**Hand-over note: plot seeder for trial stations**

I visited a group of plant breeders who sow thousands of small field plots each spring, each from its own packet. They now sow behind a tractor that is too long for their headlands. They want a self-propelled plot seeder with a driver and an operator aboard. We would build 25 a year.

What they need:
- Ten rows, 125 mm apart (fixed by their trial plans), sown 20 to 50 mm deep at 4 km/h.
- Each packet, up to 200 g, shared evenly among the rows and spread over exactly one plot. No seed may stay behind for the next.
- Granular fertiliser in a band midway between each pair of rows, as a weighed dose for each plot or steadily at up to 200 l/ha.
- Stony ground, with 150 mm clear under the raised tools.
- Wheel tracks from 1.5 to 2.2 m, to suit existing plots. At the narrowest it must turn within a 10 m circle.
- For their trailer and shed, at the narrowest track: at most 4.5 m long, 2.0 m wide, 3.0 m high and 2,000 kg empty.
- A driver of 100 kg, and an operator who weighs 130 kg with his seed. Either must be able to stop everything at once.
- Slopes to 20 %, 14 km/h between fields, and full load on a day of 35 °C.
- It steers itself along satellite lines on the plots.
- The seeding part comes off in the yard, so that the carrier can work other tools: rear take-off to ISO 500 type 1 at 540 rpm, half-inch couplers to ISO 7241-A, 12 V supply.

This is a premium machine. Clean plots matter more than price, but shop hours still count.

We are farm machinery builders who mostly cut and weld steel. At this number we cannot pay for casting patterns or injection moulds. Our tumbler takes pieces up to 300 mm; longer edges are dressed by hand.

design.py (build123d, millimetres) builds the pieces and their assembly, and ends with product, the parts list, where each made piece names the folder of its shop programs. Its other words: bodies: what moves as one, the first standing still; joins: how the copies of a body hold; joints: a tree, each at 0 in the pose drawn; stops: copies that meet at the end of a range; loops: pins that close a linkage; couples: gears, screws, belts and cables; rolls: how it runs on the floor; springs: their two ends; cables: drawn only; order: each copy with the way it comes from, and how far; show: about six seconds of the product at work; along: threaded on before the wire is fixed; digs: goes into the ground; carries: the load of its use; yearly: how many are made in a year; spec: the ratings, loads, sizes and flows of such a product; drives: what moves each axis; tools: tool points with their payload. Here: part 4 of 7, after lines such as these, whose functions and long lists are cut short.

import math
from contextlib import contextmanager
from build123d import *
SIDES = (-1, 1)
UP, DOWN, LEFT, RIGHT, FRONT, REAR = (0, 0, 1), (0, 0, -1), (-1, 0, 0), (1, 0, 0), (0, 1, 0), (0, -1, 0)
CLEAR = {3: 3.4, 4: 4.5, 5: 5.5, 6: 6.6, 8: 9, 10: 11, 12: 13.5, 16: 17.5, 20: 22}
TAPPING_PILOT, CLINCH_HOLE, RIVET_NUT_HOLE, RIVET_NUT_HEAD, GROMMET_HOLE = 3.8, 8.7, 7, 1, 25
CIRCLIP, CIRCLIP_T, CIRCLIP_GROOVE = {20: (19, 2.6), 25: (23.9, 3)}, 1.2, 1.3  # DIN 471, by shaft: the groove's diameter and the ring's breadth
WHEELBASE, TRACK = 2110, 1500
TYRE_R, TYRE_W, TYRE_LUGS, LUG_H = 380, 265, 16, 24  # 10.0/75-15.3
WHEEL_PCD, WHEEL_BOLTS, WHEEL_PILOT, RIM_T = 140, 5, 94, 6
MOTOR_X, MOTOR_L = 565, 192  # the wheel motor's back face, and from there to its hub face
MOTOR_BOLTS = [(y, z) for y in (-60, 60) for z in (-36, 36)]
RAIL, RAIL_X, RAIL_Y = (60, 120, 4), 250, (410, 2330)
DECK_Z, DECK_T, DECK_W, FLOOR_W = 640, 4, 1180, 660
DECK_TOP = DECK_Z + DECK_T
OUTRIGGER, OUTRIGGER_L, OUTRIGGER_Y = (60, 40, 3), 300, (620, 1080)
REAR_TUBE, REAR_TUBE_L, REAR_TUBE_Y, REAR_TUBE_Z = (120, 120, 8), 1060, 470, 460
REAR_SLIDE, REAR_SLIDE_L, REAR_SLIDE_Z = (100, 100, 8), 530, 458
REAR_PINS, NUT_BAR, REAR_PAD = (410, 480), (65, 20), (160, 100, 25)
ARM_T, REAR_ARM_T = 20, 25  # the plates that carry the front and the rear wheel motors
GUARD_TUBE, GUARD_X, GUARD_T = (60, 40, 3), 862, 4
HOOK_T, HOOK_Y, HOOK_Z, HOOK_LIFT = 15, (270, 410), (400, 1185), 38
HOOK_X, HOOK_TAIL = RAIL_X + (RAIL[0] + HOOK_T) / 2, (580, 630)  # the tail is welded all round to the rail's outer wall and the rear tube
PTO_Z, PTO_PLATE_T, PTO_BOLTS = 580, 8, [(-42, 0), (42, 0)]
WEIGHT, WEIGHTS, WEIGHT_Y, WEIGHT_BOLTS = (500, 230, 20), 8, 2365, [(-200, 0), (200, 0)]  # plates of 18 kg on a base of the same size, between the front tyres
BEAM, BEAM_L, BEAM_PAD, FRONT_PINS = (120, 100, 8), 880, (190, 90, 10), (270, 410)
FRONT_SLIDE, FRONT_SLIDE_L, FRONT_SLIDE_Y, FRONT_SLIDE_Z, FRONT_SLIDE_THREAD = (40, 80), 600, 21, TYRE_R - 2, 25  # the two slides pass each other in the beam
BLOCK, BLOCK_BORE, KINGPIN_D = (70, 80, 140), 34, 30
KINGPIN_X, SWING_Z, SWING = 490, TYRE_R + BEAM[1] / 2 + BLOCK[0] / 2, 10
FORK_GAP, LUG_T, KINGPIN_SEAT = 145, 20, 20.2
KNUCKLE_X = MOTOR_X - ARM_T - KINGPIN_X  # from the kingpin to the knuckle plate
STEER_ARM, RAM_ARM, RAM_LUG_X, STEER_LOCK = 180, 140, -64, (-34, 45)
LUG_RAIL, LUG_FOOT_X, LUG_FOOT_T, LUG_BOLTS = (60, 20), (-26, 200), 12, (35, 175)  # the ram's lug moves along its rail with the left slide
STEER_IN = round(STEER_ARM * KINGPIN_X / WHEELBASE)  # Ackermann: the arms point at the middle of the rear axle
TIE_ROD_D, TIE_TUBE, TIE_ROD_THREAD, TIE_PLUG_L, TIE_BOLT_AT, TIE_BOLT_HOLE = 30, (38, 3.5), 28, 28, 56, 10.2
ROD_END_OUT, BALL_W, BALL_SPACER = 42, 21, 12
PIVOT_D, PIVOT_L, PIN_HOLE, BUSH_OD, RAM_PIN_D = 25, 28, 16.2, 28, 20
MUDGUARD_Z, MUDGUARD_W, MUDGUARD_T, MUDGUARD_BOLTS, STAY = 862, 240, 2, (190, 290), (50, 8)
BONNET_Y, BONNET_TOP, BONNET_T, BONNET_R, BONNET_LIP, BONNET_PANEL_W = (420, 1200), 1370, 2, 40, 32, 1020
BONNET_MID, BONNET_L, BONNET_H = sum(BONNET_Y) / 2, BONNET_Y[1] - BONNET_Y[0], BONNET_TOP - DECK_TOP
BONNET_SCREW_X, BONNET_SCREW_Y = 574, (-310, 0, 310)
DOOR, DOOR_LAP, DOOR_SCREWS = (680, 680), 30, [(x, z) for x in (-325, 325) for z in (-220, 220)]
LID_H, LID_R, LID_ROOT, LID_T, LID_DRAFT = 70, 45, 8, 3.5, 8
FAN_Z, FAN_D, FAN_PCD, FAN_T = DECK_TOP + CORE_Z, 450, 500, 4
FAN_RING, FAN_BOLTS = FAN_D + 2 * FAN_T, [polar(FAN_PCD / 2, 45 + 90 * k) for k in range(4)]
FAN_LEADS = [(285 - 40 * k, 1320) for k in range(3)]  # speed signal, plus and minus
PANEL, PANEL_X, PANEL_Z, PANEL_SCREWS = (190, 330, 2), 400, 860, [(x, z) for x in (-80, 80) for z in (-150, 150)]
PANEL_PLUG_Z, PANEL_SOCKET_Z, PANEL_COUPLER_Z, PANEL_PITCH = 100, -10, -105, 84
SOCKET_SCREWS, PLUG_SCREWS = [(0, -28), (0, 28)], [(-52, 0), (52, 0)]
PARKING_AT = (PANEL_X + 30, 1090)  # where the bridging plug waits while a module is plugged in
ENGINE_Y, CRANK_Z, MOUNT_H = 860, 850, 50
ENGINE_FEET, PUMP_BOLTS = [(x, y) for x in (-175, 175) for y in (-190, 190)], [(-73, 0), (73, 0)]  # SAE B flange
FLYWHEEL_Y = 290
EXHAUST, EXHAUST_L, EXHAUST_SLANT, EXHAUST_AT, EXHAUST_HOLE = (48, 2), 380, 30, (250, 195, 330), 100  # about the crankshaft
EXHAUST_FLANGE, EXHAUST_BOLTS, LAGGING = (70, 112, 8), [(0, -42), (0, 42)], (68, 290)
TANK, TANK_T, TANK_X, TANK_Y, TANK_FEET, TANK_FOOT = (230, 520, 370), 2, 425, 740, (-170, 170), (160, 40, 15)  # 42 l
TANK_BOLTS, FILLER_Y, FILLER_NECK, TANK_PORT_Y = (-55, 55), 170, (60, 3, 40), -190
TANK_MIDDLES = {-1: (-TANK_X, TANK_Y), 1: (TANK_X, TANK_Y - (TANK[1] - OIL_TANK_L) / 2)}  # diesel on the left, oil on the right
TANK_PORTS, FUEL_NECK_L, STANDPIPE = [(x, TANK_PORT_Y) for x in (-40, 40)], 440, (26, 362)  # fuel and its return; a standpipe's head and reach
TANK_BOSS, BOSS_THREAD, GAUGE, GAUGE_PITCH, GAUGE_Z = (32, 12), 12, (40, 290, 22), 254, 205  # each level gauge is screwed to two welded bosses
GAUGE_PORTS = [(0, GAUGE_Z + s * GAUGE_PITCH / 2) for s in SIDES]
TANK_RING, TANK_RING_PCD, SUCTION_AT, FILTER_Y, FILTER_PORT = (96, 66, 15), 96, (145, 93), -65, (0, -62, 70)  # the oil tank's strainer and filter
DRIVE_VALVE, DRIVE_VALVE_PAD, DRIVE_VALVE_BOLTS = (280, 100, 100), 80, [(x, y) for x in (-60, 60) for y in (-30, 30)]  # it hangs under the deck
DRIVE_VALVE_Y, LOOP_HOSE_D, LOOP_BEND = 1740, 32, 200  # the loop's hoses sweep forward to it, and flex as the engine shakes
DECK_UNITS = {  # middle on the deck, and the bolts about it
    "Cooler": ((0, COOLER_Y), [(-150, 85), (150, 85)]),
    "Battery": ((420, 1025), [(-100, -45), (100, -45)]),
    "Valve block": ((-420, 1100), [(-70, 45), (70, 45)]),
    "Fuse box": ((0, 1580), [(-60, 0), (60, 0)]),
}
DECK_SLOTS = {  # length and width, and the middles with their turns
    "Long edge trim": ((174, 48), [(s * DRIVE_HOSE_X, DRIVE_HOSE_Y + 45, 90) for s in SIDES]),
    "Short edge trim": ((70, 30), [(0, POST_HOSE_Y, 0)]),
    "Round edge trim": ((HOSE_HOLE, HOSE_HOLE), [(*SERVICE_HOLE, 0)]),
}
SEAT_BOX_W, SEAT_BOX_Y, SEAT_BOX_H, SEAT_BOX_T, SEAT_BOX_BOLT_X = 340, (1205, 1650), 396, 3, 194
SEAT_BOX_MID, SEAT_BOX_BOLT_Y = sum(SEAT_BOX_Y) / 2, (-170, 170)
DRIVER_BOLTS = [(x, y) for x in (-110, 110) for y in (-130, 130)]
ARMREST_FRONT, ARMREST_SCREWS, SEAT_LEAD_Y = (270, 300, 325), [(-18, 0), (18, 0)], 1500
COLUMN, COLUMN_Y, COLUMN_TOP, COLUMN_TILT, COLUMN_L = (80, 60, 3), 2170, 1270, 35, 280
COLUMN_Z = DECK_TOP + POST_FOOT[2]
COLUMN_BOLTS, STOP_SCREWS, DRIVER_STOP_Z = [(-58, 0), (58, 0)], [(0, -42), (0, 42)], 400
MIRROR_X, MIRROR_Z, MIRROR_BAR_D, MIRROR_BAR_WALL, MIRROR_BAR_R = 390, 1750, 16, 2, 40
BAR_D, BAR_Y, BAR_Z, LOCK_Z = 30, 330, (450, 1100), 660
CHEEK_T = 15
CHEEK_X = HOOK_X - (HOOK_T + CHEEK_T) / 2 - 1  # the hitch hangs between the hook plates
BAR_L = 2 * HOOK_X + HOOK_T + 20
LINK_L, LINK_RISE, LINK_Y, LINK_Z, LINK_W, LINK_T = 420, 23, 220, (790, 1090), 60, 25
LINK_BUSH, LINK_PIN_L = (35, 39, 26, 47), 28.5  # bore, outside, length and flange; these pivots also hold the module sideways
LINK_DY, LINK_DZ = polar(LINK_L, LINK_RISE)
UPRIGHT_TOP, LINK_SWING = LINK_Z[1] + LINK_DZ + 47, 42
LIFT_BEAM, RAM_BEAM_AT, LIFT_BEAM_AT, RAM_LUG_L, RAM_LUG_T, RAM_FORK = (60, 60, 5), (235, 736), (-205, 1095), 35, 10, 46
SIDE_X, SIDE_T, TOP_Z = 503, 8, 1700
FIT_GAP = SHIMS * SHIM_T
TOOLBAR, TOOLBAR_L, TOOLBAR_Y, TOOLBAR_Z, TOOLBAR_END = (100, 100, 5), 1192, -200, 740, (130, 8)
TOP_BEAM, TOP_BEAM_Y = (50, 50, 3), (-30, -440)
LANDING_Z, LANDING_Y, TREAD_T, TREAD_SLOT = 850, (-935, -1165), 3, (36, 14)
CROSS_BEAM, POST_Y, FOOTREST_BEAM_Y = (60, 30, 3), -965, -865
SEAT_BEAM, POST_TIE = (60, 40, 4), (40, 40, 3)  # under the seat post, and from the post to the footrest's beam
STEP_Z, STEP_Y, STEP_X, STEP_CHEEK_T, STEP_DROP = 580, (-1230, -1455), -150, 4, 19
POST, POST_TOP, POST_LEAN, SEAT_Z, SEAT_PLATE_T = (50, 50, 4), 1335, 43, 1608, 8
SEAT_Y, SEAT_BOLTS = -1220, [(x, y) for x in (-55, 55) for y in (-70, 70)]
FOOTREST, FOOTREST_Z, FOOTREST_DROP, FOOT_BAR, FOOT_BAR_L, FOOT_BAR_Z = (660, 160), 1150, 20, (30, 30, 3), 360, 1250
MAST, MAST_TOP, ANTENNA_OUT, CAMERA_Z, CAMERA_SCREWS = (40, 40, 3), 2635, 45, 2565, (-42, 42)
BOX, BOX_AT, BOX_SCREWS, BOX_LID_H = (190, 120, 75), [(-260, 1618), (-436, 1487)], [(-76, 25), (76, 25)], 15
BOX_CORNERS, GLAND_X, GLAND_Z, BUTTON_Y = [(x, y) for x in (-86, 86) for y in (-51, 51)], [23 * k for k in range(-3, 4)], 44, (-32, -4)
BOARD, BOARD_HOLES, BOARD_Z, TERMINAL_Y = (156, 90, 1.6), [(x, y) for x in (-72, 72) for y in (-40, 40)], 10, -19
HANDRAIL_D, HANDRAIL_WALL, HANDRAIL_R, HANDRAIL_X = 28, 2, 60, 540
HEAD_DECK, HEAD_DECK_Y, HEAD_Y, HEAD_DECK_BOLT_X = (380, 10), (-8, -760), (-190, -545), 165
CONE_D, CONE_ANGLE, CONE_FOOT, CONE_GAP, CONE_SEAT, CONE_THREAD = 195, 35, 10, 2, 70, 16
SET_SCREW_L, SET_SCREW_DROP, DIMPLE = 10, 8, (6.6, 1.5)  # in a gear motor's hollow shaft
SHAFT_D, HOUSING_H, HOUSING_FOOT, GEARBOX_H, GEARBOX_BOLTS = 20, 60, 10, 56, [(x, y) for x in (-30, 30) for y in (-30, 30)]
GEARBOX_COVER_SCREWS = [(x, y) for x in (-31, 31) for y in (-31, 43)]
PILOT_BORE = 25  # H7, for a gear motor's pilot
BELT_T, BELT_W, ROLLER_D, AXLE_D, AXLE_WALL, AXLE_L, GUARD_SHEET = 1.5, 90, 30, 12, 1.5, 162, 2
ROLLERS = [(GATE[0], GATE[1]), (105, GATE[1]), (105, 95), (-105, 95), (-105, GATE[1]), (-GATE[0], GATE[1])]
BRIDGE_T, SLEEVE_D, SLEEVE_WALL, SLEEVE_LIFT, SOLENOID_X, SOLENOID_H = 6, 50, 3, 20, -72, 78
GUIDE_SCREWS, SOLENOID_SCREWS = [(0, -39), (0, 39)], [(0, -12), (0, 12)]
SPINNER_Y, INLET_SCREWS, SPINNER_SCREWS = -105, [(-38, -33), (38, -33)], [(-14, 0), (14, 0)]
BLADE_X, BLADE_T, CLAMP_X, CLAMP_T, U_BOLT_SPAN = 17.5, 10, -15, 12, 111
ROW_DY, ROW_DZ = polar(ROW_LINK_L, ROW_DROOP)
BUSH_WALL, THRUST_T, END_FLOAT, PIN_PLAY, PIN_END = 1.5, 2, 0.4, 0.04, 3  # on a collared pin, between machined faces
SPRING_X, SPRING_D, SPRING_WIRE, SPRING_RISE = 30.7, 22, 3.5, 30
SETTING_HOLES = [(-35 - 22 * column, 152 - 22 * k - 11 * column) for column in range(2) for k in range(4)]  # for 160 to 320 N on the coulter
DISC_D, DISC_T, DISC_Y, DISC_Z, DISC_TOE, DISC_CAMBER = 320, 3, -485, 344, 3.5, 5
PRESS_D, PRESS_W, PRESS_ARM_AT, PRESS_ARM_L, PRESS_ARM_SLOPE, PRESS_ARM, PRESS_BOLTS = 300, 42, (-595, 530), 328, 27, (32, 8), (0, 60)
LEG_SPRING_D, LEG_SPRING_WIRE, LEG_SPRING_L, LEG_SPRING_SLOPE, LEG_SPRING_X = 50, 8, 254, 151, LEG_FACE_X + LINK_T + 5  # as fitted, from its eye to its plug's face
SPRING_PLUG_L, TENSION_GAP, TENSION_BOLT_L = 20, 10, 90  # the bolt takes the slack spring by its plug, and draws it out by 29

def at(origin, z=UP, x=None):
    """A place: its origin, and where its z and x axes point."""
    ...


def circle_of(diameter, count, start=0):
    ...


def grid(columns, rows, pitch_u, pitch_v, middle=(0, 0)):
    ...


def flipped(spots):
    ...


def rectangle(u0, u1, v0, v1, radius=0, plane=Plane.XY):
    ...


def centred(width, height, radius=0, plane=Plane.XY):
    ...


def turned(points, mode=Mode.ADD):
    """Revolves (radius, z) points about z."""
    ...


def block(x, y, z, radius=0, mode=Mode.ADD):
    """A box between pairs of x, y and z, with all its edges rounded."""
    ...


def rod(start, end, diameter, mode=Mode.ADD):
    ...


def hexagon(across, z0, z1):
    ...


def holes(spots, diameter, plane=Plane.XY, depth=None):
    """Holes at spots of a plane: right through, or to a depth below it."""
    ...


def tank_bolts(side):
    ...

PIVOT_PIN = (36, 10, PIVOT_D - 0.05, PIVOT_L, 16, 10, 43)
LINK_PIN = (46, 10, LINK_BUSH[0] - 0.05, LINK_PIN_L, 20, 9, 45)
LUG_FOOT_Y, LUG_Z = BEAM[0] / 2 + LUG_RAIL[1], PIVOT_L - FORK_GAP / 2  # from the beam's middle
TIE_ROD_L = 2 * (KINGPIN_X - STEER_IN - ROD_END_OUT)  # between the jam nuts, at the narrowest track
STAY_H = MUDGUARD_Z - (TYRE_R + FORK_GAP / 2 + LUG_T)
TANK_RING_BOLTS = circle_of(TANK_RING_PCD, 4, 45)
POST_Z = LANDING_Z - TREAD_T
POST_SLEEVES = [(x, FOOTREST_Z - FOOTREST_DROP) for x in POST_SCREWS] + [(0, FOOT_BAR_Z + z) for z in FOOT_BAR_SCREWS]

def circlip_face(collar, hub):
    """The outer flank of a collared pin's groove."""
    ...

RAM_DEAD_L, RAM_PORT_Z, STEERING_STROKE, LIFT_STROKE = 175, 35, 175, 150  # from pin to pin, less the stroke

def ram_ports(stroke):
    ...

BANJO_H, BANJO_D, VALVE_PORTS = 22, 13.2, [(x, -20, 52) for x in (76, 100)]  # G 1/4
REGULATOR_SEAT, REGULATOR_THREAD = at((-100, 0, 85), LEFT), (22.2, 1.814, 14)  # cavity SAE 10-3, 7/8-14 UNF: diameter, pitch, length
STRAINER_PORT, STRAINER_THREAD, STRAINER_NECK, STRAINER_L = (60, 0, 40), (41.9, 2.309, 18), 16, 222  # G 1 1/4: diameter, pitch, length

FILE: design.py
def make_camera():
    with BuildPart() as camera:
        extrude(centred(26, 98, 5), 4)
        rod((0, 10, 0), (0, 10, 45), 20)
        block((-35, 35), (-36, 20), (40, 140), 6)
        rod((0, -10, 130), (0, -10, 146), 36)
        holes([(0, z) for z in CAMERA_SCREWS], CLEAR[5])
    return camera.part


def make_beacon():
    with BuildPart() as beacon:
        turned([(0, 0), (56, 0), (56, 16), (52, 18), (49, 92, 8), (0, 92)])
        holes([(0, -30), (0, 30)], 5, Plane.XY.offset(12), 12)
    return beacon.part


TERMINAL_SCREW_Z = -25


def make_terminal():
    with BuildPart() as terminal:
        rod((0, 0, -45), (0, 0, 12), 44)
        rod((0, 0, 0), (70, 0, -10), 18)
        block((60, 105), (-75, 85), (-55, 125), 8)
        block((103, 106), (-60, 70), (-35, 110), mode=Mode.SUBTRACT)  # screen
        holes([(0, 0)], HANDRAIL_D + 0.1, Plane.XY, 45)
        rod((0, 0, TERMINAL_SCREW_Z), (-25, 0, TERMINAL_SCREW_Z), 6, Mode.SUBTRACT)
    return terminal.part


def make_box_base():
    with BuildPart() as base:
        height = BOX[2] - BOX_LID_H
        extrude(centred(*BOX[:2], 6), height)
        extrude(centred(BOX[0] - 6, BOX[1] - 6, 3, Plane.XY.offset(3)), height, mode=Mode.SUBTRACT)
        for x, y in BOX_CORNERS:
            rod((x, y, 0), (x, y, height), 14)
        for x, y in BOARD_HOLES:
            rod((x, y, 0), (x, y, BOARD_Z), 7)
        holes(BOX_CORNERS, 4, Plane.XY.offset(height), 12)
        holes(BOARD_HOLES, 3, Plane.XY.offset(BOARD_Z), 7)
        holes(BOX_SCREWS, CLEAR[4])
        holes([(x, GLAND_Z) for x in GLAND_X], 16, Plane.XZ.offset(BOX[1] / 2), 4)
        holes([(y, GLAND_Z) for y in BUTTON_Y], 12, Plane.YZ.offset(BOX[0] / 2), 4)
    return base.part


def make_box_lid():
    with BuildPart() as lid:
        extrude(centred(*BOX[:2], 6), BOX_LID_H)
        fillet(lid.edges().group_by(Axis.Z)[-1], 2)
        extrude(centred(BOX[0] - 36, BOX[1] - 6, 3), BOX_LID_H - 3, mode=Mode.SUBTRACT)
        holes(BOX_CORNERS, CLEAR[4])
        holes(BOX_CORNERS, 8, Plane.XY.offset(BOX_LID_H), 5)
    return lid.part


MOTOR_PLUG = (-158, 24, -29)


def make_gear_motor():
    """Its mounting face lies on z = 0, and the box hangs below."""
    with BuildPart() as motor:
        block((-40, 40), (-40, 52), (-GEARBOX_H, 0), 2)
        rod((0, 0, 0), (0, 0, 5), PILOT_BORE - 0.1)
        seam = Plane.XY.offset(5 - GEARBOX_H)
        extrude(rectangle(-41, 41, -41, 53, 0, seam) - rectangle(-39, 39, -39, 51, 0, seam), 1, dir=UP, mode=Mode.SUBTRACT)
        holes(GEARBOX_COVER_SCREWS, 10, Plane.XY.offset(3 - GEARBOX_H), 3)
        for x, y in GEARBOX_COVER_SCREWS:
            rod((x, y, 3 - GEARBOX_H), (x, y, -GEARBOX_H), 7)
        rod((-30, 24, -29), (-140, 24, -29), 54)
        rod((-135, 24, -29), MOTOR_PLUG, 44)  # encoder
        holes([(0, 0)], SHAFT_D + 0.2)
        holes([(0, 0)], 30.1, Plane.XY.offset(-4), GEARBOX_H)
        holes(GEARBOX_BOLTS, 6, Plane.XY, 15)
    return motor.part


def make_gear_motor_output():
    with BuildPart() as output:
        turned([(SHAFT_D / 2, -4.1), (15, -4.1), (15, -GEARBOX_H - 0.1), (18, -GEARBOX_H - 0.1), (18, -GEARBOX_H - 15), (SHAFT_D / 2, -GEARBOX_H - 15)])
        holes([(0, -GEARBOX_H - SET_SCREW_DROP)], 6, Plane.YZ.offset(21), 12)
    return output.part


def make_spinner_motor():
    with BuildPart() as motor:
        turned([(3.05, 4), (8.7, 4), (8.7, 0), (21, 0), (21, -92, 3), (0, -92), (0, -60), (3.05, -60)])
        holes(SPINNER_SCREWS, 4, Plane.XY, 7)
    return motor.part


def make_spinner_shaft():
    with BuildPart() as shaft:
        rod((0, 0, -59.5), (0, 0, 22), 6)
        with Locations((0, 0, 15)), PolarLocations(3, 20):  # straight knurl
            Box(0.4, 0.4, 14, rotation=(0, 0, 45), mode=Mode.SUBTRACT)
    return shaft.part


def make_solenoid():
    with BuildPart() as coil:
        turned([(0, 0), (20, 0), (20, SOLENOID_H), (6.05, SOLENOID_H), (6.05, 14), (0, 14)])
        holes(SOLENOID_SCREWS, 4, Plane.XY.offset(8), 8)
    return coil.part


PLUNGER_H = SOLENOID_H + 6


def make_plunger():
    with BuildPart() as plunger:
        turned([(0, 16), (6, 16), (6, PLUNGER_H), (3, PLUNGER_H), (3, PLUNGER_H + 15), (0, PLUNGER_H + 15)])
    return plunger.part


def belt_loop(offset):
    """The line of the belt: left about each roller, then right about the cone. An offset moves it off the rollers."""
    wheels = [(Vector(*spot), ROLLER_D / 2 + offset) for spot in ROLLERS] + [(Vector(0, 0), offset - CONE_D / 2 - BELT_T)]
    runs = []
    for (a, ra), (b, rb) in zip(wheels, wheels[1:] + wheels[:1]):
        way = (b - a).normalized().rotate(Axis.Z, math.degrees(math.asin((ra - rb) / (b - a).length)))
        outward = way.cross(Vector(UP))
        runs.append((a + outward * ra, b + outward * rb, way))
    with BuildSketch() as loop:
        with BuildLine():
            for (start, end, way), following in zip(runs, runs[1:] + runs[:1]):
                Line(start, end)
                TangentArc(end, following[0], tangent=way)
        make_face()
    return loop.sketch


def make_cone_belt():
    with BuildPart() as belt:
        extrude(belt_loop(BELT_T), BELT_W)
        extrude(belt_loop(0), BELT_W, mode=Mode.SUBTRACT)
    return belt.part


def make_disc():
    """The blade's inner face lies on z = 0."""
    with BuildPart() as disc:
        r = DISC_D / 2
        turned([(9.05, 0.3), (30, 0.3), (32, 0), (r, 0), (r, 0.4), (r - 14, DISC_T), (38, DISC_T), (38, 7), (24, 8), (22, 22), (9.05, 22)])
        for x, y in circle_of(62, 5):
            rod((x, y, 5), (x, y, 10), 9)  # rivets
    return disc.part


def make_disc_spindle():
    with BuildPart() as spindle:
        turned([(0, -13), (6, -13), (6, 0), (9, 0), (9, 22.1), (25, 22.1), (25, 11), (35, 11), (35, 19), (26, 25), (0, 25)])  # with the hub's cap
        hexagon(18, 25, 31)
    return spindle.part


def make_press_wheel():
    with BuildPart() as wheel:
        r, half = PRESS_D / 2, PRESS_W / 2
        turned([(r - 38, -half + 6), (r - 27, -half + 2), (r - 25, -half), (r, -half, 14), (r, -1.5), (r - 1.5, 0), (r, 1.5), (r, half, 14), (r - 25, half), (r - 27, half - 2), (r - 38, half - 6)])
        rod((0, 0, -half), (0, 0, half), 52)
        with PolarLocations(68, 4, 30):
            Box(96, 16, 18)
        holes([(0, 0)], 20.1)
    return wheel.part


def make_press_axle():
    with BuildPart() as axle:
        seat, end = -BLADE_X - BLADE_T / 2, PRESS_W / 2 + 0.3
        turned([(0, seat - 26), (6, seat - 26), (6, seat), (14, seat), (14, -end), (10, -end), (10, end), (14, end), (14, end + 2), (0, end + 2)])
        hexagon(18, end + 2, end + 8)
    return axle.part


def extension_spring(diameter, wire, length, coils):
    """As fitted, with its eyes on two shoulder screws; coils: where they begin and end."""
    with BuildPart() as spring:
        rod((0, 0, coils[0]), (0, 0, coils[1]), diameter)
        rod((0, 0, coils[0] + wire), (0, 0, coils[1] - wire), diameter - 2 * wire, Mode.SUBTRACT)
        for eye, end in zip((0, length), coils):
            rod((0, 0, eye), (0, 0, end), wire - 0.1)
            rod((-wire / 2, 0, eye), (wire / 2, 0, eye), 10 + 2 * wire)
            holes([(0, eye)], 10.04, Plane.YZ)
    return spring.part


def make_row_spring():
    length = math.hypot(ROW_DY - SETTING_HOLES[0][0], SETTING_HOLES[0][1] - ROW_DZ - SPRING_RISE)
    return extension_spring(SPRING_D, SPRING_WIRE, length, (40, length - 98))  # 32 coils


def make_leg_spring():
    """As fitted, with 20 working coils: an eye at one end, and a tapped plug wound into the other."""
    with BuildPart() as spring:
        r, wire, start, plug = LEG_SPRING_D / 2, LEG_SPRING_WIRE, 33, LEG_SPRING_L - SPRING_PLUG_L
        turned([(0, start), (r, start), (r, LEG_SPRING_L - 3), (r - wire, LEG_SPRING_L - 3), (r - wire, LEG_SPRING_L), (6, LEG_SPRING_L), (6, plug), (r - wire, plug), (r - wire, start + wire), (0, start + wire)])
        rod((0, 0, 0), (0, 0, start), wire - 0.1)
        rod((-wire / 2, 0, 0), (wire / 2, 0, 0), 10 + 2 * wire)
        holes([(0, 0)], 10.04, Plane.YZ)
    return spring.part


# ---------------------------------------------------------------- places, joins and order of assembly

places, bodies, joins, steps = {}, {"chassis": []}, [], [[]]
joints, loops, stops, drives, springs, couples = [], [], [], [], [], []


def copy(piece, place, body):
    """Notes where the next copy of a piece stands, and gives its name."""
    places.setdefault(piece, []).append(place if isinstance(place, Location) else Location(place))
    name = f"{piece}-{len(places[piece])}"
    bodies.setdefault(body, []).append(name)
    return name


def step(names, way, travel=150, **how):
    """The copies come from one way, or along a list of moves."""
    if isinstance(way, list):
        how["path"] = [list(Vector(move)) for move in way]
    elif way:
        how |= {"from": [round(v, 5) for v in Vector(way).normalized()], "travel": travel}
    steps[-1].append({"put": list(names)} | how)


def put(piece, place, body, way=None, travel=150, **joined):
    """One copy in a step of its own; each keyword is a join to the copies that it lists."""
    name = copy(piece, place, body)
    step([name], way, travel)
    join(name, **joined)
    return name


def join(name, **joined):
    joins.extend([name, other, how] for how, others in joined.items() for other in ([others] if isinstance(others, str) else others))


@contextmanager
def built_aside(name, way=None, travel=300, **how):
    steps.append([])
    yield
    inner = steps.pop()
    steps[-1].append({"group": name, "steps": inner})
    step(["@" + name], way, travel, **how)


def axis_of(place):
    return Plane(place).z_dir


def fasten(piece, face, spots, body, travel=60):
    """Screws or nuts that bear on a face, and come along its normal. Screws in tapped metal get threadlocker, thumb screws and those of the settings excepted."""
    names = [copy(piece, face * Location((*spot, 0)), body) for spot in spots]
    step(names, axis_of(face), travel)
    return names


def bolt_up(size, length, face, spots, grip, body):
    """Bolts from a face, with lock nuts behind the grip."""
    fasten(f"Bolt M{size}x{length}", face, spots, body, length + 10)
    fasten(f"Nut M{size}", face * Location((0, 0, -grip), (180, 0, 0)), [(u, -v) for u, v in spots], body, 40)


def below(place, depth=0):
    """The underside of what lies on a face, with the same x."""
    return place * Location((0, 0, -depth), (180, 0, 0))


def joint(name, on, moves, point, axis, span=None, kind="hinge", **more):
    joints.append({"name": name, "type": kind, "on": on, "moves": moves, "at": list(Vector(point)), "axis": list(Vector(axis))} | ({"range": list(span)} if span else {}) | more)


def loop(first, second, point, axis, **more):
    loops.append({"between": [first, second], "at": list(Vector(point)), "axis": list(Vector(axis))} | more)


def drive(name, by, rated, peak, speed, brake=False):
    drives.append({"joint": name, "by": list(by), "rated": rated, "peak": peak, "speed": speed, "brake": brake})


def unit(fixed, moving, place, on, moves, way, travel=150, moving_place=None):
    """The two parts of a bought unit."""
    names = copy(fixed, place, on), copy(moving, moving_place or place, moves)
    step(names, way, travel)
    return names


def hand(side):
    return "left" if side < 0 else "right"


def across(y, z, half, x=UP):
    """The place of a tube that runs from left to right."""
    return at((-half, y, z), RIGHT, x)


def kingpin(place, body):
    put("Kingpin", place * Location((0, 0, FORK_GAP / 2 + LUG_T)), body, axis_of(place), 230)
    fasten("Nut M20", below(place, FORK_GAP / 2 + LUG_T), [(0, 0)], body)


def sideways(way, travel, onward):
    """A way in along a pin; under the module it comes up from below first."""
    return [Vector(way) * travel, *onward] if onward else way


UNDER_MODULE = [(0, 200, 0), (0, 120, -80), (0, 0, -1000)]


def pivot_pin(piece, sizes, place, grip, body, onward=None):
    """From the face that its shoulder bears on."""
    length, size = sizes[3:5]
    put(piece, place * Location((0, 0, length)), body, sideways(axis_of(place), 80, onward), 80)
    put(f"Nut M{size}", below(place, grip), body, sideways(-axis_of(place), 110, onward), 30)


def bush_block(block_name, body):
    place = places["Pivot block"][int(block_name.rpartition("-")[2]) - 1]
    for end in (place * Location((0, 0, BLOCK[2] / 2)), below(place, BLOCK[2] / 2)):
        put("Kingpin bush", end, body, axis_of(end), 40, press=block_name)


def wheel_place(side, y):
    return at((side * MOTOR_X, y, TYRE_R), (side, 0, 0), UP)

def wheel_motor(side, y, name, body):
    place = wheel_place(side, y)
    parts = ("Front wheel motor", "Front wheel hub") if y else ("Wheel motor", "Wheel hub")  # only the rear ones have brakes
    motor = unit(*parts, place, body, name, (side, 0, 0))
    plate = ARM_T if y else REAR_ARM_T
    fasten(f"Bolt M16x{plate + 20}", below(place, plate), [(z, y) for y, z in MOTOR_BOLTS], body)
    joint(name, body, name, (side * TRACK / 2, y, TYRE_R), RIGHT)
    drive(name, motor, 1100, 1600, 672, y == 0)  # 255 cm3 at 280 and 400 bar; 16 km/h


def build_chassis():
    body, rail_z = "chassis", DECK_Z - RAIL[1] / 2
    with built_aside("chassis weldment"):
        tube = put("Rear tube", across(REAR_TUBE_Y, REAR_TUBE_Z, REAR_TUBE_L / 2, FRONT), body)
        rails = [put("Rail", at((s * RAIL_X, RAIL_Y[0], rail_z), FRONT), body, UP, weld=tube) for s in SIDES]
        put("Take-off plate", at((0, RAIL_Y[0] + PTO_PLATE_T, PTO_Z), REAR), body, UP, weld=rails)
        for s, name in zip(SIDES, ("Rear swing plate", "Front swing plate")):
            put(name, (0, WHEELBASE + s * (FORK_GAP + LUG_T) / 2, SWING_Z), body, UP, 250, weld=rails)
        for s, rail in zip(SIDES, rails):
            put("Hook plate", (s * HOOK_X, 0, 0), body, REAR, 200, weld=[rail, tube])
            put("Rear pad", at((0, REAR_TUBE_Y, REAR_TUBE_Z - REAR_TUBE[1] / 2), UP, (s, 0, 0)), body, DOWN, weld=tube)
            put("Axle stop", at((s * RAIL_X, WHEELBASE, DECK_Z - RAIL[1]), UP, (s, 0, 0)), body, DOWN, weld=rail)
            for y in OUTRIGGER_Y:
                put("Outrigger", at((s * (RAIL_X + RAIL[0] / 2), y, DECK_Z - OUTRIGGER[1] / 2), (s, 0, 0)), body, (s, 0, 0), weld=rail)
        deck = put("Deck", (0, 0, DECK_Z), body, UP, 600, weld=rails + [name for name in bodies[body] if name.startswith("Outrigger")])
        put("Weight base", (0, WEIGHT_Y, DECK_TOP), body, UP, weld=deck)
        foot = put("Post foot", (0, COLUMN_Y, DECK_TOP), body, UP, weld=deck)
        post = put("Steering post", (0, COLUMN_Y, COLUMN_Z), body, UP, weld=foot)
        put("Mirror bar", (0, COLUMN_Y - (COLUMN[1] + MIRROR_BAR_D) / 2, 0), body, REAR, weld=post)
        put("Steering plate", COLUMN_PLACE, body, axis_of(COLUMN_PLACE), weld=post)
    for name, (_, spots) in DECK_SLOTS.items():
        for x, y, turn in spots:
            put(name, Location((x, y, DECK_Z), (0, 0, turn)), body, DOWN, 20, snap=deck)
    motor_face = at((0, RAIL_Y[0] + PTO_PLATE_T, PTO_Z), REAR)
    motor = unit("Take-off motor", "Take-off stub", motor_face, body, "take-off", [(0, 280, 0), (0, 0, -300)])
    guard = motor_face * Location((0, 0, PTO_PLATE_T))
    put("Take-off guard", guard, body, REAR)
    fasten("Bolt M10x25", guard * Location((0, 0, 4)), PTO_BOLTS, body, 150)
    joint("take-off", body, "take-off", motor_face.position, FRONT)
    drive("take-off", motor, 180, 220, 3240)


COLUMN_PLACE = Location((0, COLUMN_Y, COLUMN_TOP), (COLUMN_TILT, 0, 0))


def build_front_axle():
    body = "front axle"
    swing = at((0, WHEELBASE, SWING_Z), FRONT, UP)
    lug_z = TYRE_R - FORK_GAP / 2  # the top of the steering arms
    with built_aside("axle weldment", DOWN):
        beam = put("Axle beam", across(WHEELBASE, TYRE_R, BEAM_L / 2, FRONT), body)
        boss = put("Pivot block", swing, body, UP, weld=beam)
        put("Lug rail", (0, WHEELBASE + LUG_FOOT_Y - LUG_RAIL[1] / 2, TYRE_R), body, FRONT, weld=beam)
        for s in SIDES:
            put("Beam pad", at((0, WHEELBASE, TYRE_R - BEAM[1] / 2), UP, (s, 0, 0)), body, DOWN, weld=beam)
        bush_block(boss, body)
    kingpin(swing, "chassis")
    with built_aside("ram lug", FRONT):
        foot = put("Lug foot", (RAM_LUG_X, WHEELBASE + LUG_FOOT_Y + LUG_FOOT_T / 2, TYRE_R), body)
        put("Steering lug", (RAM_LUG_X, WHEELBASE + RAM_ARM, TYRE_R + LUG_Z + LUG_T / 2), body, FRONT, weld=foot)
    fasten("Bolt M16x30", at((RAM_LUG_X, WHEELBASE + LUG_FOOT_Y + LUG_FOOT_T, TYRE_R), FRONT), [(x, 0) for x in LUG_BOLTS], body)
    joint("axle swing", "chassis", body, swing.position, FRONT, (-SWING, SWING), holds_by="load")
    stops.extend({"joint": "axle swing", "at": angle, "between": [beam, f"Axle stop-{k}"]} for k, angle in ((1, SWING), (2, -SWING)))
    for s in SIDES:
        knuckle, pin = f"{hand(s)} knuckle", at((s * KINGPIN_X, WHEELBASE, TYRE_R), UP, (s, 0, 0))
        with built_aside(f"{hand(s)} front slide", (s, 0, 0), 650):
            slide = put("Front slide", at((s * (KINGPIN_X - BLOCK[0] / 2), WHEELBASE + s * FRONT_SLIDE_Y, FRONT_SLIDE_Z), (-s, 0, 0), (0, -s, 0)), body)
            bush_block(put("Pivot block", pin, body, (s, 0, 0), weld=slide), body)
        fasten("Bolt M16x40", at((0, WHEELBASE, TYRE_R - BEAM[1] / 2 - BEAM_PAD[2]), DOWN), flipped([(s * x, s * FRONT_SLIDE_Y) for x in FRONT_PINS]), body)
        with built_aside(knuckle, (s, 0, 0)):
            plate = put("Knuckle plate", pin * Location((KNUCKLE_X + ARM_T / 2, 0, 0)), knuckle)
            lug = put("Knuckle lug", pin * Location((0, 0, (FORK_GAP + LUG_T) / 2)), knuckle, (-s, 0, 0), weld=plate)
            put("Steering arm", at((s * KINGPIN_X, WHEELBASE, lug_z - LUG_T / 2), (0, 0, s), (s, 0, 0)), knuckle, (-s, 0, 0), weld=plate)
            stay = pin * Location((0, 0, FORK_GAP / 2 + LUG_T))
            put("Mudguard stay", stay, knuckle, UP, weld=[lug, plate])
            wheel_motor(s, WHEELBASE, f"{hand(s)} front wheel", knuckle)
        kingpin(pin, knuckle)
        put("Mudguard", stay * Location((sum(MUDGUARD_BOLTS) / 2, 0, STAY_H)), knuckle, UP)
        bolt_up(8, 25, stay * Location((0, 0, STAY_H + MUDGUARD_T)), [(x, 0) for x in MUDGUARD_BOLTS], STAY[1] + MUDGUARD_T, knuckle)
        joint(f"{hand(s)} steering", body, knuckle, pin.position, UP, sorted(-s * angle for angle in STEER_LOCK))
    balls = [Vector(s * (KINGPIN_X - STEER_IN), WHEELBASE - STEER_ARM, lug_z + BALL_SPACER + BALL_W / 2) for s in SIDES]
    for s, ball in zip(SIDES, balls):
        put("Ball spacer", (ball.X, ball.Y, lug_z), f"{hand(s)} knuckle", UP, 20)
    with built_aside("tie rod", REAR):
        left, right = (at((s * TIE_ROD_L / 2, balls[0].Y, balls[0].Z), (-s, 0, 0), UP) for s in SIDES)
        tube = put("Tie tube", left, "tie rod")
        put("Tie plug", left, "tie rod", LEFT, 40, weld=tube)
        put("Tie rod", right, "tie rod", RIGHT, 820)
        bolt_up(10, 55, Location(right.position + Vector(-TIE_BOLT_AT, 0, TIE_TUBE[0] / 2)), [(0, 0)], TIE_TUBE[0], "tie rod")
        for s, ball in zip(SIDES, balls):
            put("Jam nut", at((s * TIE_ROD_L / 2, ball.Y, ball.Z), (s, 0, 0)), "tie rod", (s, 0, 0), 20)
            unit("Rod end", "Rod end ball", at(ball, (s, 0, 0)), "tie rod", f"{hand(s)} knuckle", (s, 0, 0), 50)
    for s, ball in zip(SIDES, balls):
        bolt_up(16, 80, Location(ball + Vector(0, 0, BALL_W / 2)), [(0, 0)], BALL_W + BALL_SPACER + LUG_T, f"{hand(s)} knuckle")
    joint("tie rod", "left knuckle", "tie rod", balls[0], UP, (-50, 40))
    loop("tie rod", "right knuckle", balls[1], UP)
    base, eye = (Vector(x, WHEELBASE + RAM_ARM, lug_z + PIVOT_L / 2) for x in (RAM_LUG_X, -KINGPIN_X))
    ram = unit("Steering ram", "Steering ram rod", at(base, FRONT, LEFT), "steering ram", "steering rod", FRONT, moving_place=at(eye + Vector(STEERING_STROKE + RAM_DEAD_L, 0, 0), FRONT, LEFT))
    pivot_pin("Pivot pin", PIVOT_PIN, at(base + Vector(0, 0, PIVOT_L / 2), DOWN), LUG_T, body)
    pivot_pin("Pivot pin", PIVOT_PIN, at(eye - Vector(0, 0, PIVOT_L / 2)), LUG_T, "left knuckle")
    joint("steering ram pivot", body, "steering ram", base, UP, (-1, 5))
    closed = STEERING_STROKE + RAM_DEAD_L - (base - eye).length
    joint("steering", "steering ram", "steering rod", eye, LEFT, (closed, closed + STEERING_STROKE), "slide")  # the ram's ends are the lock stops
    loop("steering rod", "left knuckle", eye, UP)
    drive("steering", ram, 7600, 9500, 70)  # pull at 100 and 125 bar


def build_wheels():
    for s in SIDES:
        with built_aside(f"{hand(s)} rear arm", (s, 0, 0), 600):
            slide = put("Rear slide", at((s * (MOTOR_X - REAR_ARM_T), REAR_TUBE_Y, REAR_SLIDE_Z), (-s, 0, 0)), "chassis")
            put("Nut bar", at((s * (MOTOR_X - REAR_ARM_T), REAR_TUBE_Y, REAR_SLIDE_Z - REAR_SLIDE[1] / 2 + REAR_SLIDE[2]), UP, (-s, 0, 0)), "chassis", (-s, 0, 0), 540, weld=slide)
            arm = put("Rear arm", (s * (MOTOR_X - REAR_ARM_T / 2), 0, TYRE_R), "chassis", (s, 0, 0), weld=slide)
            tube = put("Guard tube", at((s * MOTOR_X, REAR_TUBE_Y, REAR_SLIDE_Z), (s, 0, 0)), "chassis", (s, 0, 0), weld=arm)
            put("Wheel guard", (s * (GUARD_X + GUARD_T / 2), 50, 0), "chassis", (s, 0, 0), weld=tube)
            wheel_motor(s, 0, f"{hand(s)} rear wheel", "chassis")
        fasten("Bolt M16x60", at((0, REAR_TUBE_Y, REAR_TUBE_Z - REAR_TUBE[1] / 2 - REAR_PAD[2]), DOWN), [(s * x, 0) for x in REAR_PINS], "chassis", 80)  # grade 10.9
    for y, axle in ((0, "rear"), (WHEELBASE, "front")):
        for s in SIDES:
            name, hub = f"{hand(s)} {axle} wheel", wheel_place(s, y) * Location((0, 0, MOTOR_L))
            unit("Rim", "Tyre", hub, name, name, (s, 0, 0), 300, Location((s * TRACK / 2, y, TYRE_R)))
            fasten("Bolt M16x25", hub * Location((0, 0, RIM_T)), circle_of(WHEEL_PCD, WHEEL_BOLTS), name, 150)


def tank_ring(wall, sheet):
    """Welds a ring on a tank's wall, and gives its face."""
    face = wall * Location((0, 0, TANK_RING[2]))
    put("Tank ring", below(face), "chassis", axis_of(wall), weld=sheet)
    return face


def tank_bosses(wall, spots, sheet):
    """Welds bosses on a tank's wall, and gives their face."""
    for name in fasten("Tank boss", wall, spots, "chassis"):
        join(name, weld=sheet)
    return wall * Location((0, 0, TANK_BOSS[1]))


def tank_fitting(piece, face):
    put(piece, face, "chassis", axis_of(face), 230)
    fasten("Bolt M8x16", face * Location((0, 0, 8)), TANK_RING_BOLTS, "chassis", 30)


def tank_floor(side):
    return Location((*TANK_MIDDLES[side], DECK_TOP + TANK_FOOT[2]))


def strainer_wall(side):
    return tank_floor(1) * at((side * TANK[0] / 2, *SUCTION_AT), (side, 0, 0))


def build_tank(side):
    body, oil, floor = "chassis", side > 0, tank_floor(side)
    lid, drain = floor * Location((0, 0, TANK[2])), below(floor, TANK_FOOT[2])
    with built_aside(f"{hand(side)} tank", UP, 700):
        shell = put("Oil tank shell" if oil else "Tank shell", floor, body)
        walls = zip(("Cover side", "Suction side") if oil else ("Gauge side", "Tank side"), (side, -side))
        outer, inner = (put(name, floor * Location((way * (TANK[0] - TANK_T) / 2, 0, 0)), body, (way, 0, 0), weld=shell) for name, way in walls)
        top = put("Oil tank top" if oil else "Tank top", lid * Location((0, 0, -TANK_T)), body, UP, weld=[shell, outer, inner])
        neck = put("Filler neck" if oil else "Fuel neck", lid * Location((0, FILLER_Y, 0)), body, UP, weld=top)
        for name, y in [("Drain boss", 0)] + [("Tank foot", y) for y in TANK_FEET]:
            put(name, floor * Location((0, y, -TANK_FOOT[2])), body, DOWN, weld=shell)
        tank_bosses(floor * outside(side, TANK[0] / 2), GAUGE_PORTS, outer)
        if oil:
            rings = {"Suction flange": tank_ring(strainer_wall(-1), inner), "Return filter": tank_ring(lid * Location((0, FILTER_Y, 0)), top)}
            tank_ring(strainer_wall(1), outer)
            for piece, face in rings.items():
                tank_fitting(piece, face)
            put("Filler cap", lid * Location((0, FILLER_Y, FILLER_NECK[2])), body, UP, press=neck)
        else:
            fasten("Standpipe", tank_bosses(lid, TANK_PORTS, top), TANK_PORTS, body, 400)
        put("Sealing ring", drain, body, DOWN, 20)
        put("Drain plug", drain * Location((0, 0, 1.5)), body, DOWN, 20)
    fasten("Bolt M8x12", at((0, 0, DECK_Z), DOWN), flipped(tank_bolts(side)), body)


def deck_unit(name, way):
    (x, y), spots = DECK_UNITS[name]
    put(name, (x, y, DECK_TOP), "chassis", way, 700)
    fasten("Bolt M8x16", at((x, y, DECK_Z), DOWN), flipped(spots), "chassis")


def build_through_door():
    """Gauges, battery and strainer go in through the doors' openings, the way that they come out for service."""
    for side in SIDES:
        bosses = tank_floor(side) * outside(side, TANK[0] / 2 + TANK_BOSS[1])
        put("Level gauge", bosses * Location((0, GAUGE_Z, 0)), "chassis", axis_of(bosses))
        fasten("Gauge bolt", bosses * Location((0, 0, GAUGE[2])), GAUGE_PORTS, "chassis")
    deck_unit("Battery", [(0, 0, 60), (400, 0, 0)])
    put("Suction strainer", below(strainer_wall(-1), STRAINER_NECK - TANK_RING[2]), "chassis", RIGHT, 320)
    tank_fitting("Tank cover", strainer_wall(1) * Location((0, 0, TANK_RING[2])))


def build_power():
    body, under = "chassis", at((0, 0, DECK_Z), DOWN)
    put("Drive valve", (0, DRIVE_VALVE_Y, DECK_Z), body, DOWN, 200)
    fasten("Bolt M8x16", Location((0, DRIVE_VALVE_Y, DECK_TOP)), DRIVE_VALVE_BOLTS, body)
    for s in SIDES:
        build_tank(s)
    feet = [(x, ENGINE_Y + y) for x, y in ENGINE_FEET]
    fasten("Engine mount", Location((0, 0, DECK_TOP)), feet, body)
    fasten("Nut M12", under, flipped(feet), body)
    with built_aside("power unit", UP, 700):
        put("Engine", (0, ENGINE_Y, CRANK_Z), body)
        flange = at((0, ENGINE_Y + FLYWHEEL_Y, CRANK_Z), FRONT)
        put("Pumps", flange, body, FRONT)
        fasten("Bolt M12x35", flange * Location((0, 0, 14)), PUMP_BOLTS, body)
    fasten("Bolt M12x25", Location((0, 0, DECK_TOP + MOUNT_H + 14)), feet, body)
    for name in ("Cooler", "Valve block", "Fuse box"):
        deck_unit(name, UP)
    put("Flow regulator", places["Valve block"][0] * REGULATOR_SEAT, body, LEFT, 80)


def build_exhaust():
    """The pipe leaves through the right door, above and clear of all hoses and cables."""
    body, outlet = "chassis", at(Vector(0, ENGINE_Y, CRANK_Z) + EXHAUST_AT, RIGHT)
    face = outlet * Location((0, 0, EXHAUST_FLANGE[2]))
    with built_aside("exhaust", RIGHT, 400):
        pipe = put("Exhaust pipe", face, body)
        put("Exhaust flange", outlet, body, LEFT, weld=pipe)
    fasten("Bolt M8x20", face, EXHAUST_BOLTS, body, 30)
    sleeve = put("Exhaust lagging", face * Location((0, 0, 20)), body, RIGHT, 400, press=pipe)
    for z in (40, LAGGING[1]):
        put("Lagging clip", face * Location((0, 0, z)), body, RIGHT, 400, clamp=sleeve)


def build_bonnet():
    body, under, rear = "chassis", at((0, 0, DECK_Z), DOWN), at((0, BONNET_Y[0], 0), REAR)
    with built_aside("bonnet walls", UP, 900):
        back = put("Bonnet rear", (0, BONNET_Y[0] + BONNET_T / 2, 0), body)
        flanks = [at((s * DECK_W / 2, BONNET_MID, DECK_TOP + BONNET_H / 2), (-s, 0, 0), (0, -s, 0)) for s in SIDES]
        walls = [put("Bonnet side", flank, body, -axis_of(flank), weld=back) for flank in flanks]
        put("Bonnet front", (0, BONNET_Y[1] - BONNET_T / 2, 0), body, FRONT, weld=walls)
        spots = [(s * BONNET_SCREW_X, BONNET_MID + y) for s in SIDES for y in BONNET_SCREW_Y[::2]]
        for spot in spots:
            put("Clinch nut", (*spot, DECK_TOP + BONNET_T), body, UP, 20, press=walls[spot[0] > 0])
        lid_spots = [(s * BONNET_SCREW_X, BONNET_MID + y) for s in SIDES for y in BONNET_SCREW_Y]
        for spot in lid_spots:
            put("Clinch nut", at((*spot, BONNET_TOP - BONNET_T), DOWN), body, DOWN, 20, press=walls[spot[0] > 0])
        for flank, wall in zip(flanks, walls):
            for name in fasten("Clinch nut", flank * Location((0, 0, BONNET_T)), DOOR_SCREWS, body, 20):
                join(name, press=wall)
        for spot in FAN_LEADS:
            put("Grommet 8", rear * Location((*spot, 0)), body, REAR, 20, snap=back)
    fasten("Bolt M6x12", under, flipped(spots), body)
    build_exhaust()
    build_through_door()
    for door, flank in zip(("Left door", "Right door"), flanks):
        put(door, flank, body, -axis_of(flank))
        fasten("Thumb screw", below(flank, BONNET_T), DOOR_SCREWS, body)  # the doors come off by hand, for oil, filters, strainer, belt and battery
    fan_place = rear * Location((0, FAN_Z, 0))
    fan = unit("Fan shroud", "Fan rotor", fan_place, body, "fan", REAR, 250)
    fasten("Large washer", fan_place * Location((0, 0, FAN_T)), FAN_BOLTS, body)
    fasten("Bolt M8x20", fan_place * Location((0, 0, FAN_T + 2)), FAN_BOLTS, body)  # with threadlocker; they clamp the bonnet's rear between the fan's steel sleeves and the cowl
    joint("fan", body, "fan", fan_place.position, FRONT)
    drive("fan", fan, 2.3, 2.3, 18000)  # 3000 rpm; its electronics limit the torque
    plate = rear * Location((PANEL_X, PANEL_Z, 0))
    face = plate * Location((0, 0, PANEL[2]))
    with built_aside("connection panel", REAR):
        put("Connection panel", plate, body)
        plug = face * Location((0, PANEL_PLUG_Z, 0))
        put("Multipole socket", plug, body, REAR)
        fasten("Tapping screw", plug * Location((0, 0, 4)), PLUG_SCREWS, body)
        for x, _ in grid(2, 1, PANEL_PITCH, 0):
            round_socket(face * Location((x, PANEL_SOCKET_Z, 0)), body)
            fasten("Hydraulic coupler", face, [(x, PANEL_COUPLER_Z)], body)
            fasten("Bulkhead nut", below(plate), [(x, -PANEL_COUPLER_Z)], body)
    fasten("Tapping screw", face, PANEL_SCREWS, body)
    put("Bridging plug", rear * Location((*PARKING_AT, 0)), body, REAR)
    fasten("Tapping screw", rear * Location((*PARKING_AT, 4)), PLUG_SCREWS, body)
    put("Bonnet lid", (0, BONNET_MID, BONNET_TOP), body, UP)
    fasten("Thumb screw", Location((0, 0, BONNET_TOP + LID_T)), lid_spots, body)
    put("Filler cap", (-TANK_X, TANK_Y + FILLER_Y, DECK_TOP + TANK_FOOT[2] + TANK[2] + FUEL_NECK_L), body, UP, press="Fuel neck-1")


def round_socket(place, body):
    put("Round socket", place, body, axis_of(place))
    fasten("Tapping screw", place * Location((0, 0, 4)), SOCKET_SCREWS, body)


def rivet_nuts(wall, spots, tube, body):
    """Sets them in a tube's thin wall, and gives the face of their heads."""
    for name in fasten("Rivet nut", wall, spots, body):
        join(name, crimp=tube)
    return wall * Location((0, 0, RIVET_NUT_HEAD))


def stop_button(wall, tube, body):
    place = rivet_nuts(wall, STOP_SCREWS, tube, body)
    unit("Stop box", "Stop button", place, body, body, axis_of(place))
    fasten("Screw M5x20", place * Location((0, 0, 4)), STOP_SCREWS, body)


ARMREST = at(Vector(0, SEAT_BOX_MID, DECK_TOP + SEAT_BOX_H) + ARMREST_FRONT, FRONT)


def build_driver_station():
    body, top = "chassis", Location((0, SEAT_BOX_MID, DECK_TOP + SEAT_BOX_H))
    with built_aside("driver's seat", [(0, 40, 0), (0, 0, 1300)]):
        box = put("Seat box top", (0, SEAT_BOX_MID, DECK_TOP), body)
        for s in SIDES:
            put("Seat box side", at((0, SEAT_BOX_MID, DECK_TOP), UP, (s, 0, 0)), body, (s, 0, 0), weld=box)
        put("Driver seat", top, body, UP)
        fasten("Bolt M8x16", below(top, SEAT_BOX_T), DRIVER_BOLTS, body)
        put("Driver terminal", ARMREST, body, FRONT)
        fasten("Screw M5x12", ARMREST * Location((0, 0, 4)), ARMREST_SCREWS, body, 30)
    bolt_up(8, 20, at((0, SEAT_BOX_MID, DECK_Z), DOWN), [(s * SEAT_BOX_BOLT_X, y) for s in SIDES for y in SEAT_BOX_BOLT_Y], DECK_T + SEAT_BOX_T, body)
    base = COLUMN_PLACE * Location((0, 0, 6))
    unit("Steering unit", "Steering wheel", base, body, "steering wheel", axis_of(base), moving_place=base * Location((0, 0, COLUMN_L)))
    bolt_up(8, 30, below(COLUMN_PLACE), COLUMN_BOLTS, 16, body)
    joint("steering wheel", body, "steering wheel", base.position, axis_of(base), holds_by="hand")
    for s in SIDES:
        put("Mirror", Location((s * MIRROR_X, COLUMN_Y - (COLUMN[1] + MIRROR_BAR_D) / 2, MIRROR_Z), (0, 0, -12 * s)), body, UP, clamp="Mirror bar-1")
    stop_button(at((0, COLUMN_Y - COLUMN[1] / 2, COLUMN_Z + DRIVER_STOP_Z), REAR), "Steering post-1", body)
    for k in range(WEIGHTS):
        put("Front weight", (0, WEIGHT_Y, DECK_TOP + (k + 1) * WEIGHT[2]), body, UP)
    fasten("Bolt M16x180", Location((0, WEIGHT_Y, DECK_TOP + (WEIGHTS + 1) * WEIGHT[2])), WEIGHT_BOLTS, body, 200)


def build_hitch():
    body = "chassis"
    with built_aside("hitch", [(0, 0, HOOK_LIFT), (0, -250, 0)]):
        beam = put("Lift beam", across(*RAM_BEAM_AT, CHEEK_X - CHEEK_T / 2), body)
        cheeks = [put("Hitch cheek", (s * CHEEK_X, 0, 0), body, (s, 0, 0), weld=beam) for s in SIDES]
        for z in BAR_Z:
            put("Hitch bar", across(BAR_Y, z, BAR_L / 2), body, LEFT, BAR_L, weld=cheeks)
        for s in SIDES:
            put("Ram lug", RAM_BASE + Vector(s * (RAM_FORK - RAM_LUG_T) / 2, 0, 0), body, REAR, weld=beam)
    for s in SIDES:
        bolt_up(16, 55, at((s * (HOOK_X + HOOK_T / 2), BAR_Y, LOCK_Z), (s, 0, 0)), [(0, 0)], HOOK_X - CHEEK_X + (CHEEK_T + HOOK_T) / 2, body)


RAM_BASE = Vector(0, RAM_BEAM_AT[0] - LIFT_BEAM[0] / 2 - RAM_LUG_L, RAM_BEAM_AT[1])
RAM_EYE = Vector(0, LIFT_BEAM_AT[0] + LIFT_BEAM[0] / 2 + RAM_LUG_L, LIFT_BEAM_AT[1])


def disc(seat, name, body):
    unit("Disc spindle", "Disc", seat, body, name, axis_of(seat), 30)
    joint(name, body, name, seat.position, axis_of(seat))


def build_module_frame():
    body = "module"
    with built_aside("module frame"):
        bar = put("Toolbar", across(TOOLBAR_Y, TOOLBAR_Z, TOOLBAR_L / 2), body)
        uprights = [put("Upright", (s * CHEEK_X, 0, 0), body, UP, weld=bar) for s in SIDES]
        beam = put("Lift beam", across(*LIFT_BEAM_AT, CHEEK_X - CHEEK_T / 2), body, REAR, weld=uprights)
        for s in SIDES:
            put("Ram lug", Location(RAM_EYE + Vector(s * (RAM_FORK - RAM_LUG_T) / 2, 0, 0), (0, 0, 180)), body, FRONT, weld=beam)
        plates = [put(f"{hand(s).title()} side plate", (s * (SIDE_X + SIDE_T / 2), 0, 0), body, (s, 0, 0), weld=bar) for s in SIDES]
        for s in SIDES:
            put("Toolbar end", (s * (TOOLBAR_L + TOOLBAR_END[1]) / 2, TOOLBAR_Y, TOOLBAR_Z), body, (s, 0, 0), weld=bar)
        for name, y in zip(("Front beam", "Rear beam"), TOP_BEAM_Y):
            beam = put(name, across(y, TOP_Z - TOP_BEAM[1] / 2, SIDE_X, FRONT), body, UP, weld=plates)
            for s in SIDES:
                put("Crush sleeve", (s * HEAD_DECK_BOLT_X, y, TOP_Z - TOP_BEAM[1]), body, UP, 60, weld=beam)
        mast = put("Mast", (0, TOP_BEAM_Y[0], TOP_Z), body, UP, weld="Front beam-1")
        put("Mast cap", (0, TOP_BEAM_Y[0], MAST_TOP), body, UP, weld=mast)
        put("Cross beam", across(LINK_Y - LINK_DY, UPRIGHT_TOP + CROSS_BEAM[1] / 2, SIDE_X, FRONT), body, UP, weld=plates + uprights)  # against sway
        rest_beam = put("Cross beam", across(FOOTREST_BEAM_Y, FOOTREST_Z - TREAD_T - CROSS_BEAM[1] / 2, SIDE_X, FRONT), body, DOWN, weld=plates)  # under the footrest
        step_beam = put("Seat beam", across(POST_Y, POST_Z - SEAT_BEAM[1] / 2, SIDE_X, FRONT), body, DOWN, weld=plates)
        put("Landing rib", (STEP_X + STEP_CHEEK_T + FIT_GAP + SIDE_T / 2, 0, 0), body, DOWN, weld=step_beam)
        post = put("Seat post", (0, POST_Y, POST_Z), body, UP, weld=step_beam)
        put("Post tie", at((0, POST_Y + POST[1] / 2, FOOTREST_Z - TREAD_T - CROSS_BEAM[1] - POST_TIE[1] / 2), FRONT), body, FRONT, weld=[post, rest_beam])
        for x, z in POST_SLEEVES:
            put("Crush sleeve", at((x, POST_Y + POST[1] / 2, z), REAR), body, REAR, 60, weld=post)
        arm = put("Seat arm", Location((0, POST_Y, POST_TOP), (POST_LEAN, 0, 0)), body, UP, weld=post)
        put("Seat plate", (0, SEAT_Y, SEAT_Z - SEAT_PLATE_T), body, UP, weld=arm)


LIFT_TRAVEL = LIFT_STROKE - 2
LINK_WAY, RAM_WAY = Vector(0, -LINK_DY, LINK_DZ), (RAM_EYE - RAM_BASE).normalized()
LINKS = {f"{hand(s)} {height} link": (s, Vector(s * (CHEEK_X + CHEEK_T / 2), LINK_Y, z)) for s in SIDES for z, height in zip(LINK_Z, ("lower", "upper"))}
LIFT_RAM = at(RAM_BASE, Vector(RIGHT).cross(RAM_WAY), RAM_WAY)


def ram_pin(point, body, onward=None):
    face = at(point + Vector(RAM_FORK / 2, 0, 0), RIGHT)
    put("Ram pin", face, body, sideways(RIGHT, 134, onward), 90)
    put("Washer M16", below(face, RAM_FORK), body, sideways(LEFT, 70, onward), 40)
    put("Nut M16", below(face, RAM_FORK + 3), body, sideways(LEFT, 70, onward), 40)

def build_links():
    gap = (LINK_BUSH[1] - LINK_BUSH[0]) / 2 + 0.1  # the bush's flange lies between cheek and link
    for name, (s, root) in LINKS.items():
        with built_aside(name, REAR, 400):
            link = put("Lift link", at(root + Vector(s * (gap + LINK_T / 2), 0, 0), (s, 0, 0), LINK_WAY), name)
            for end in (root, root + LINK_WAY):
                put("Link bush", at(end + Vector(s * gap, 0, 0), (-s, 0, 0)), name, (-s, 0, 0), 30, press=link)
        pivot_pin("Link pin", LINK_PIN, at(root, (s, 0, 0)), CHEEK_T, "chassis")
        joint(name, "chassis", name, root, RIGHT, (0, LINK_SWING))
    out = Location(((RAM_EYE - RAM_BASE).length - LIFT_STROKE - RAM_DEAD_L, 0, 0))
    with built_aside("lift ram", RAM_WAY):
        ram = unit("Lift ram", "Lift ram rod", LIFT_RAM, "lift ram", "lift rod", None, moving_place=LIFT_RAM * out)
        put("Holding valve", LIFT_RAM, "lift ram", axis_of(LIFT_RAM))
        fasten("Banjo bolt", LIFT_RAM * Location((0, 0, RAM_PORT_Z + BANJO_H)), [(x, 0) for x in ram_ports(LIFT_STROKE)], "lift ram")
    ram_pin(RAM_BASE, "chassis")
    joint("lift ram pivot", "chassis", "lift ram", RAM_BASE, RIGHT, (0, 39))
    joint("lift", "lift ram", "lift rod", RAM_EYE, RAM_WAY, (-LIFT_TRAVEL, 0), "slide")  # down by 300: at work the row arms float near their middle
    drive("lift", ram, 18000, 22600, 50, True)  # push at 145 and 180 bar with the regulator's 3.8 l/min, held by the valve on the ram


def hang_module():
    for name, (s, root) in LINKS.items():
        pivot_pin("Link pin", LINK_PIN, at(root + LINK_WAY, (s, 0, 0)), CHEEK_T, "module", UNDER_MODULE)
        if name == "left lower link":
            joint("module pivot", name, "module", root + LINK_WAY, RIGHT, (-LINK_SWING, 0))
        else:
            loop(name, "module", root + LINK_WAY, RIGHT)
    ram_pin(RAM_EYE, "module", UNDER_MODULE)
    loop("lift rod", "module", RAM_EYE, RIGHT)


def stand_pin(piece, sizes, face, grip, body):
    """Bolts a collared pin to a plate."""
    pin = put(piece, face, body, axis_of(face), 60)
    put(f"Nut M{sizes[4]}", below(face, grip), body, -axis_of(face), 35)
    return pin


def retain(pin, sizes, face, body):
    """The washer and the circlip that keep a hub on its collared pin."""
    _, collar, diameter, hub = sizes[:4]
    clip = face * Location((0, 0, circlip_face(collar, hub) - CIRCLIP_T))
    put(f"Thrust washer {diameter}", clip * Location((0, 0, -THRUST_T)), body, axis_of(face), 20)
    put(f"Circlip {diameter}", clip, body, axis_of(face), 20, snap=pin)
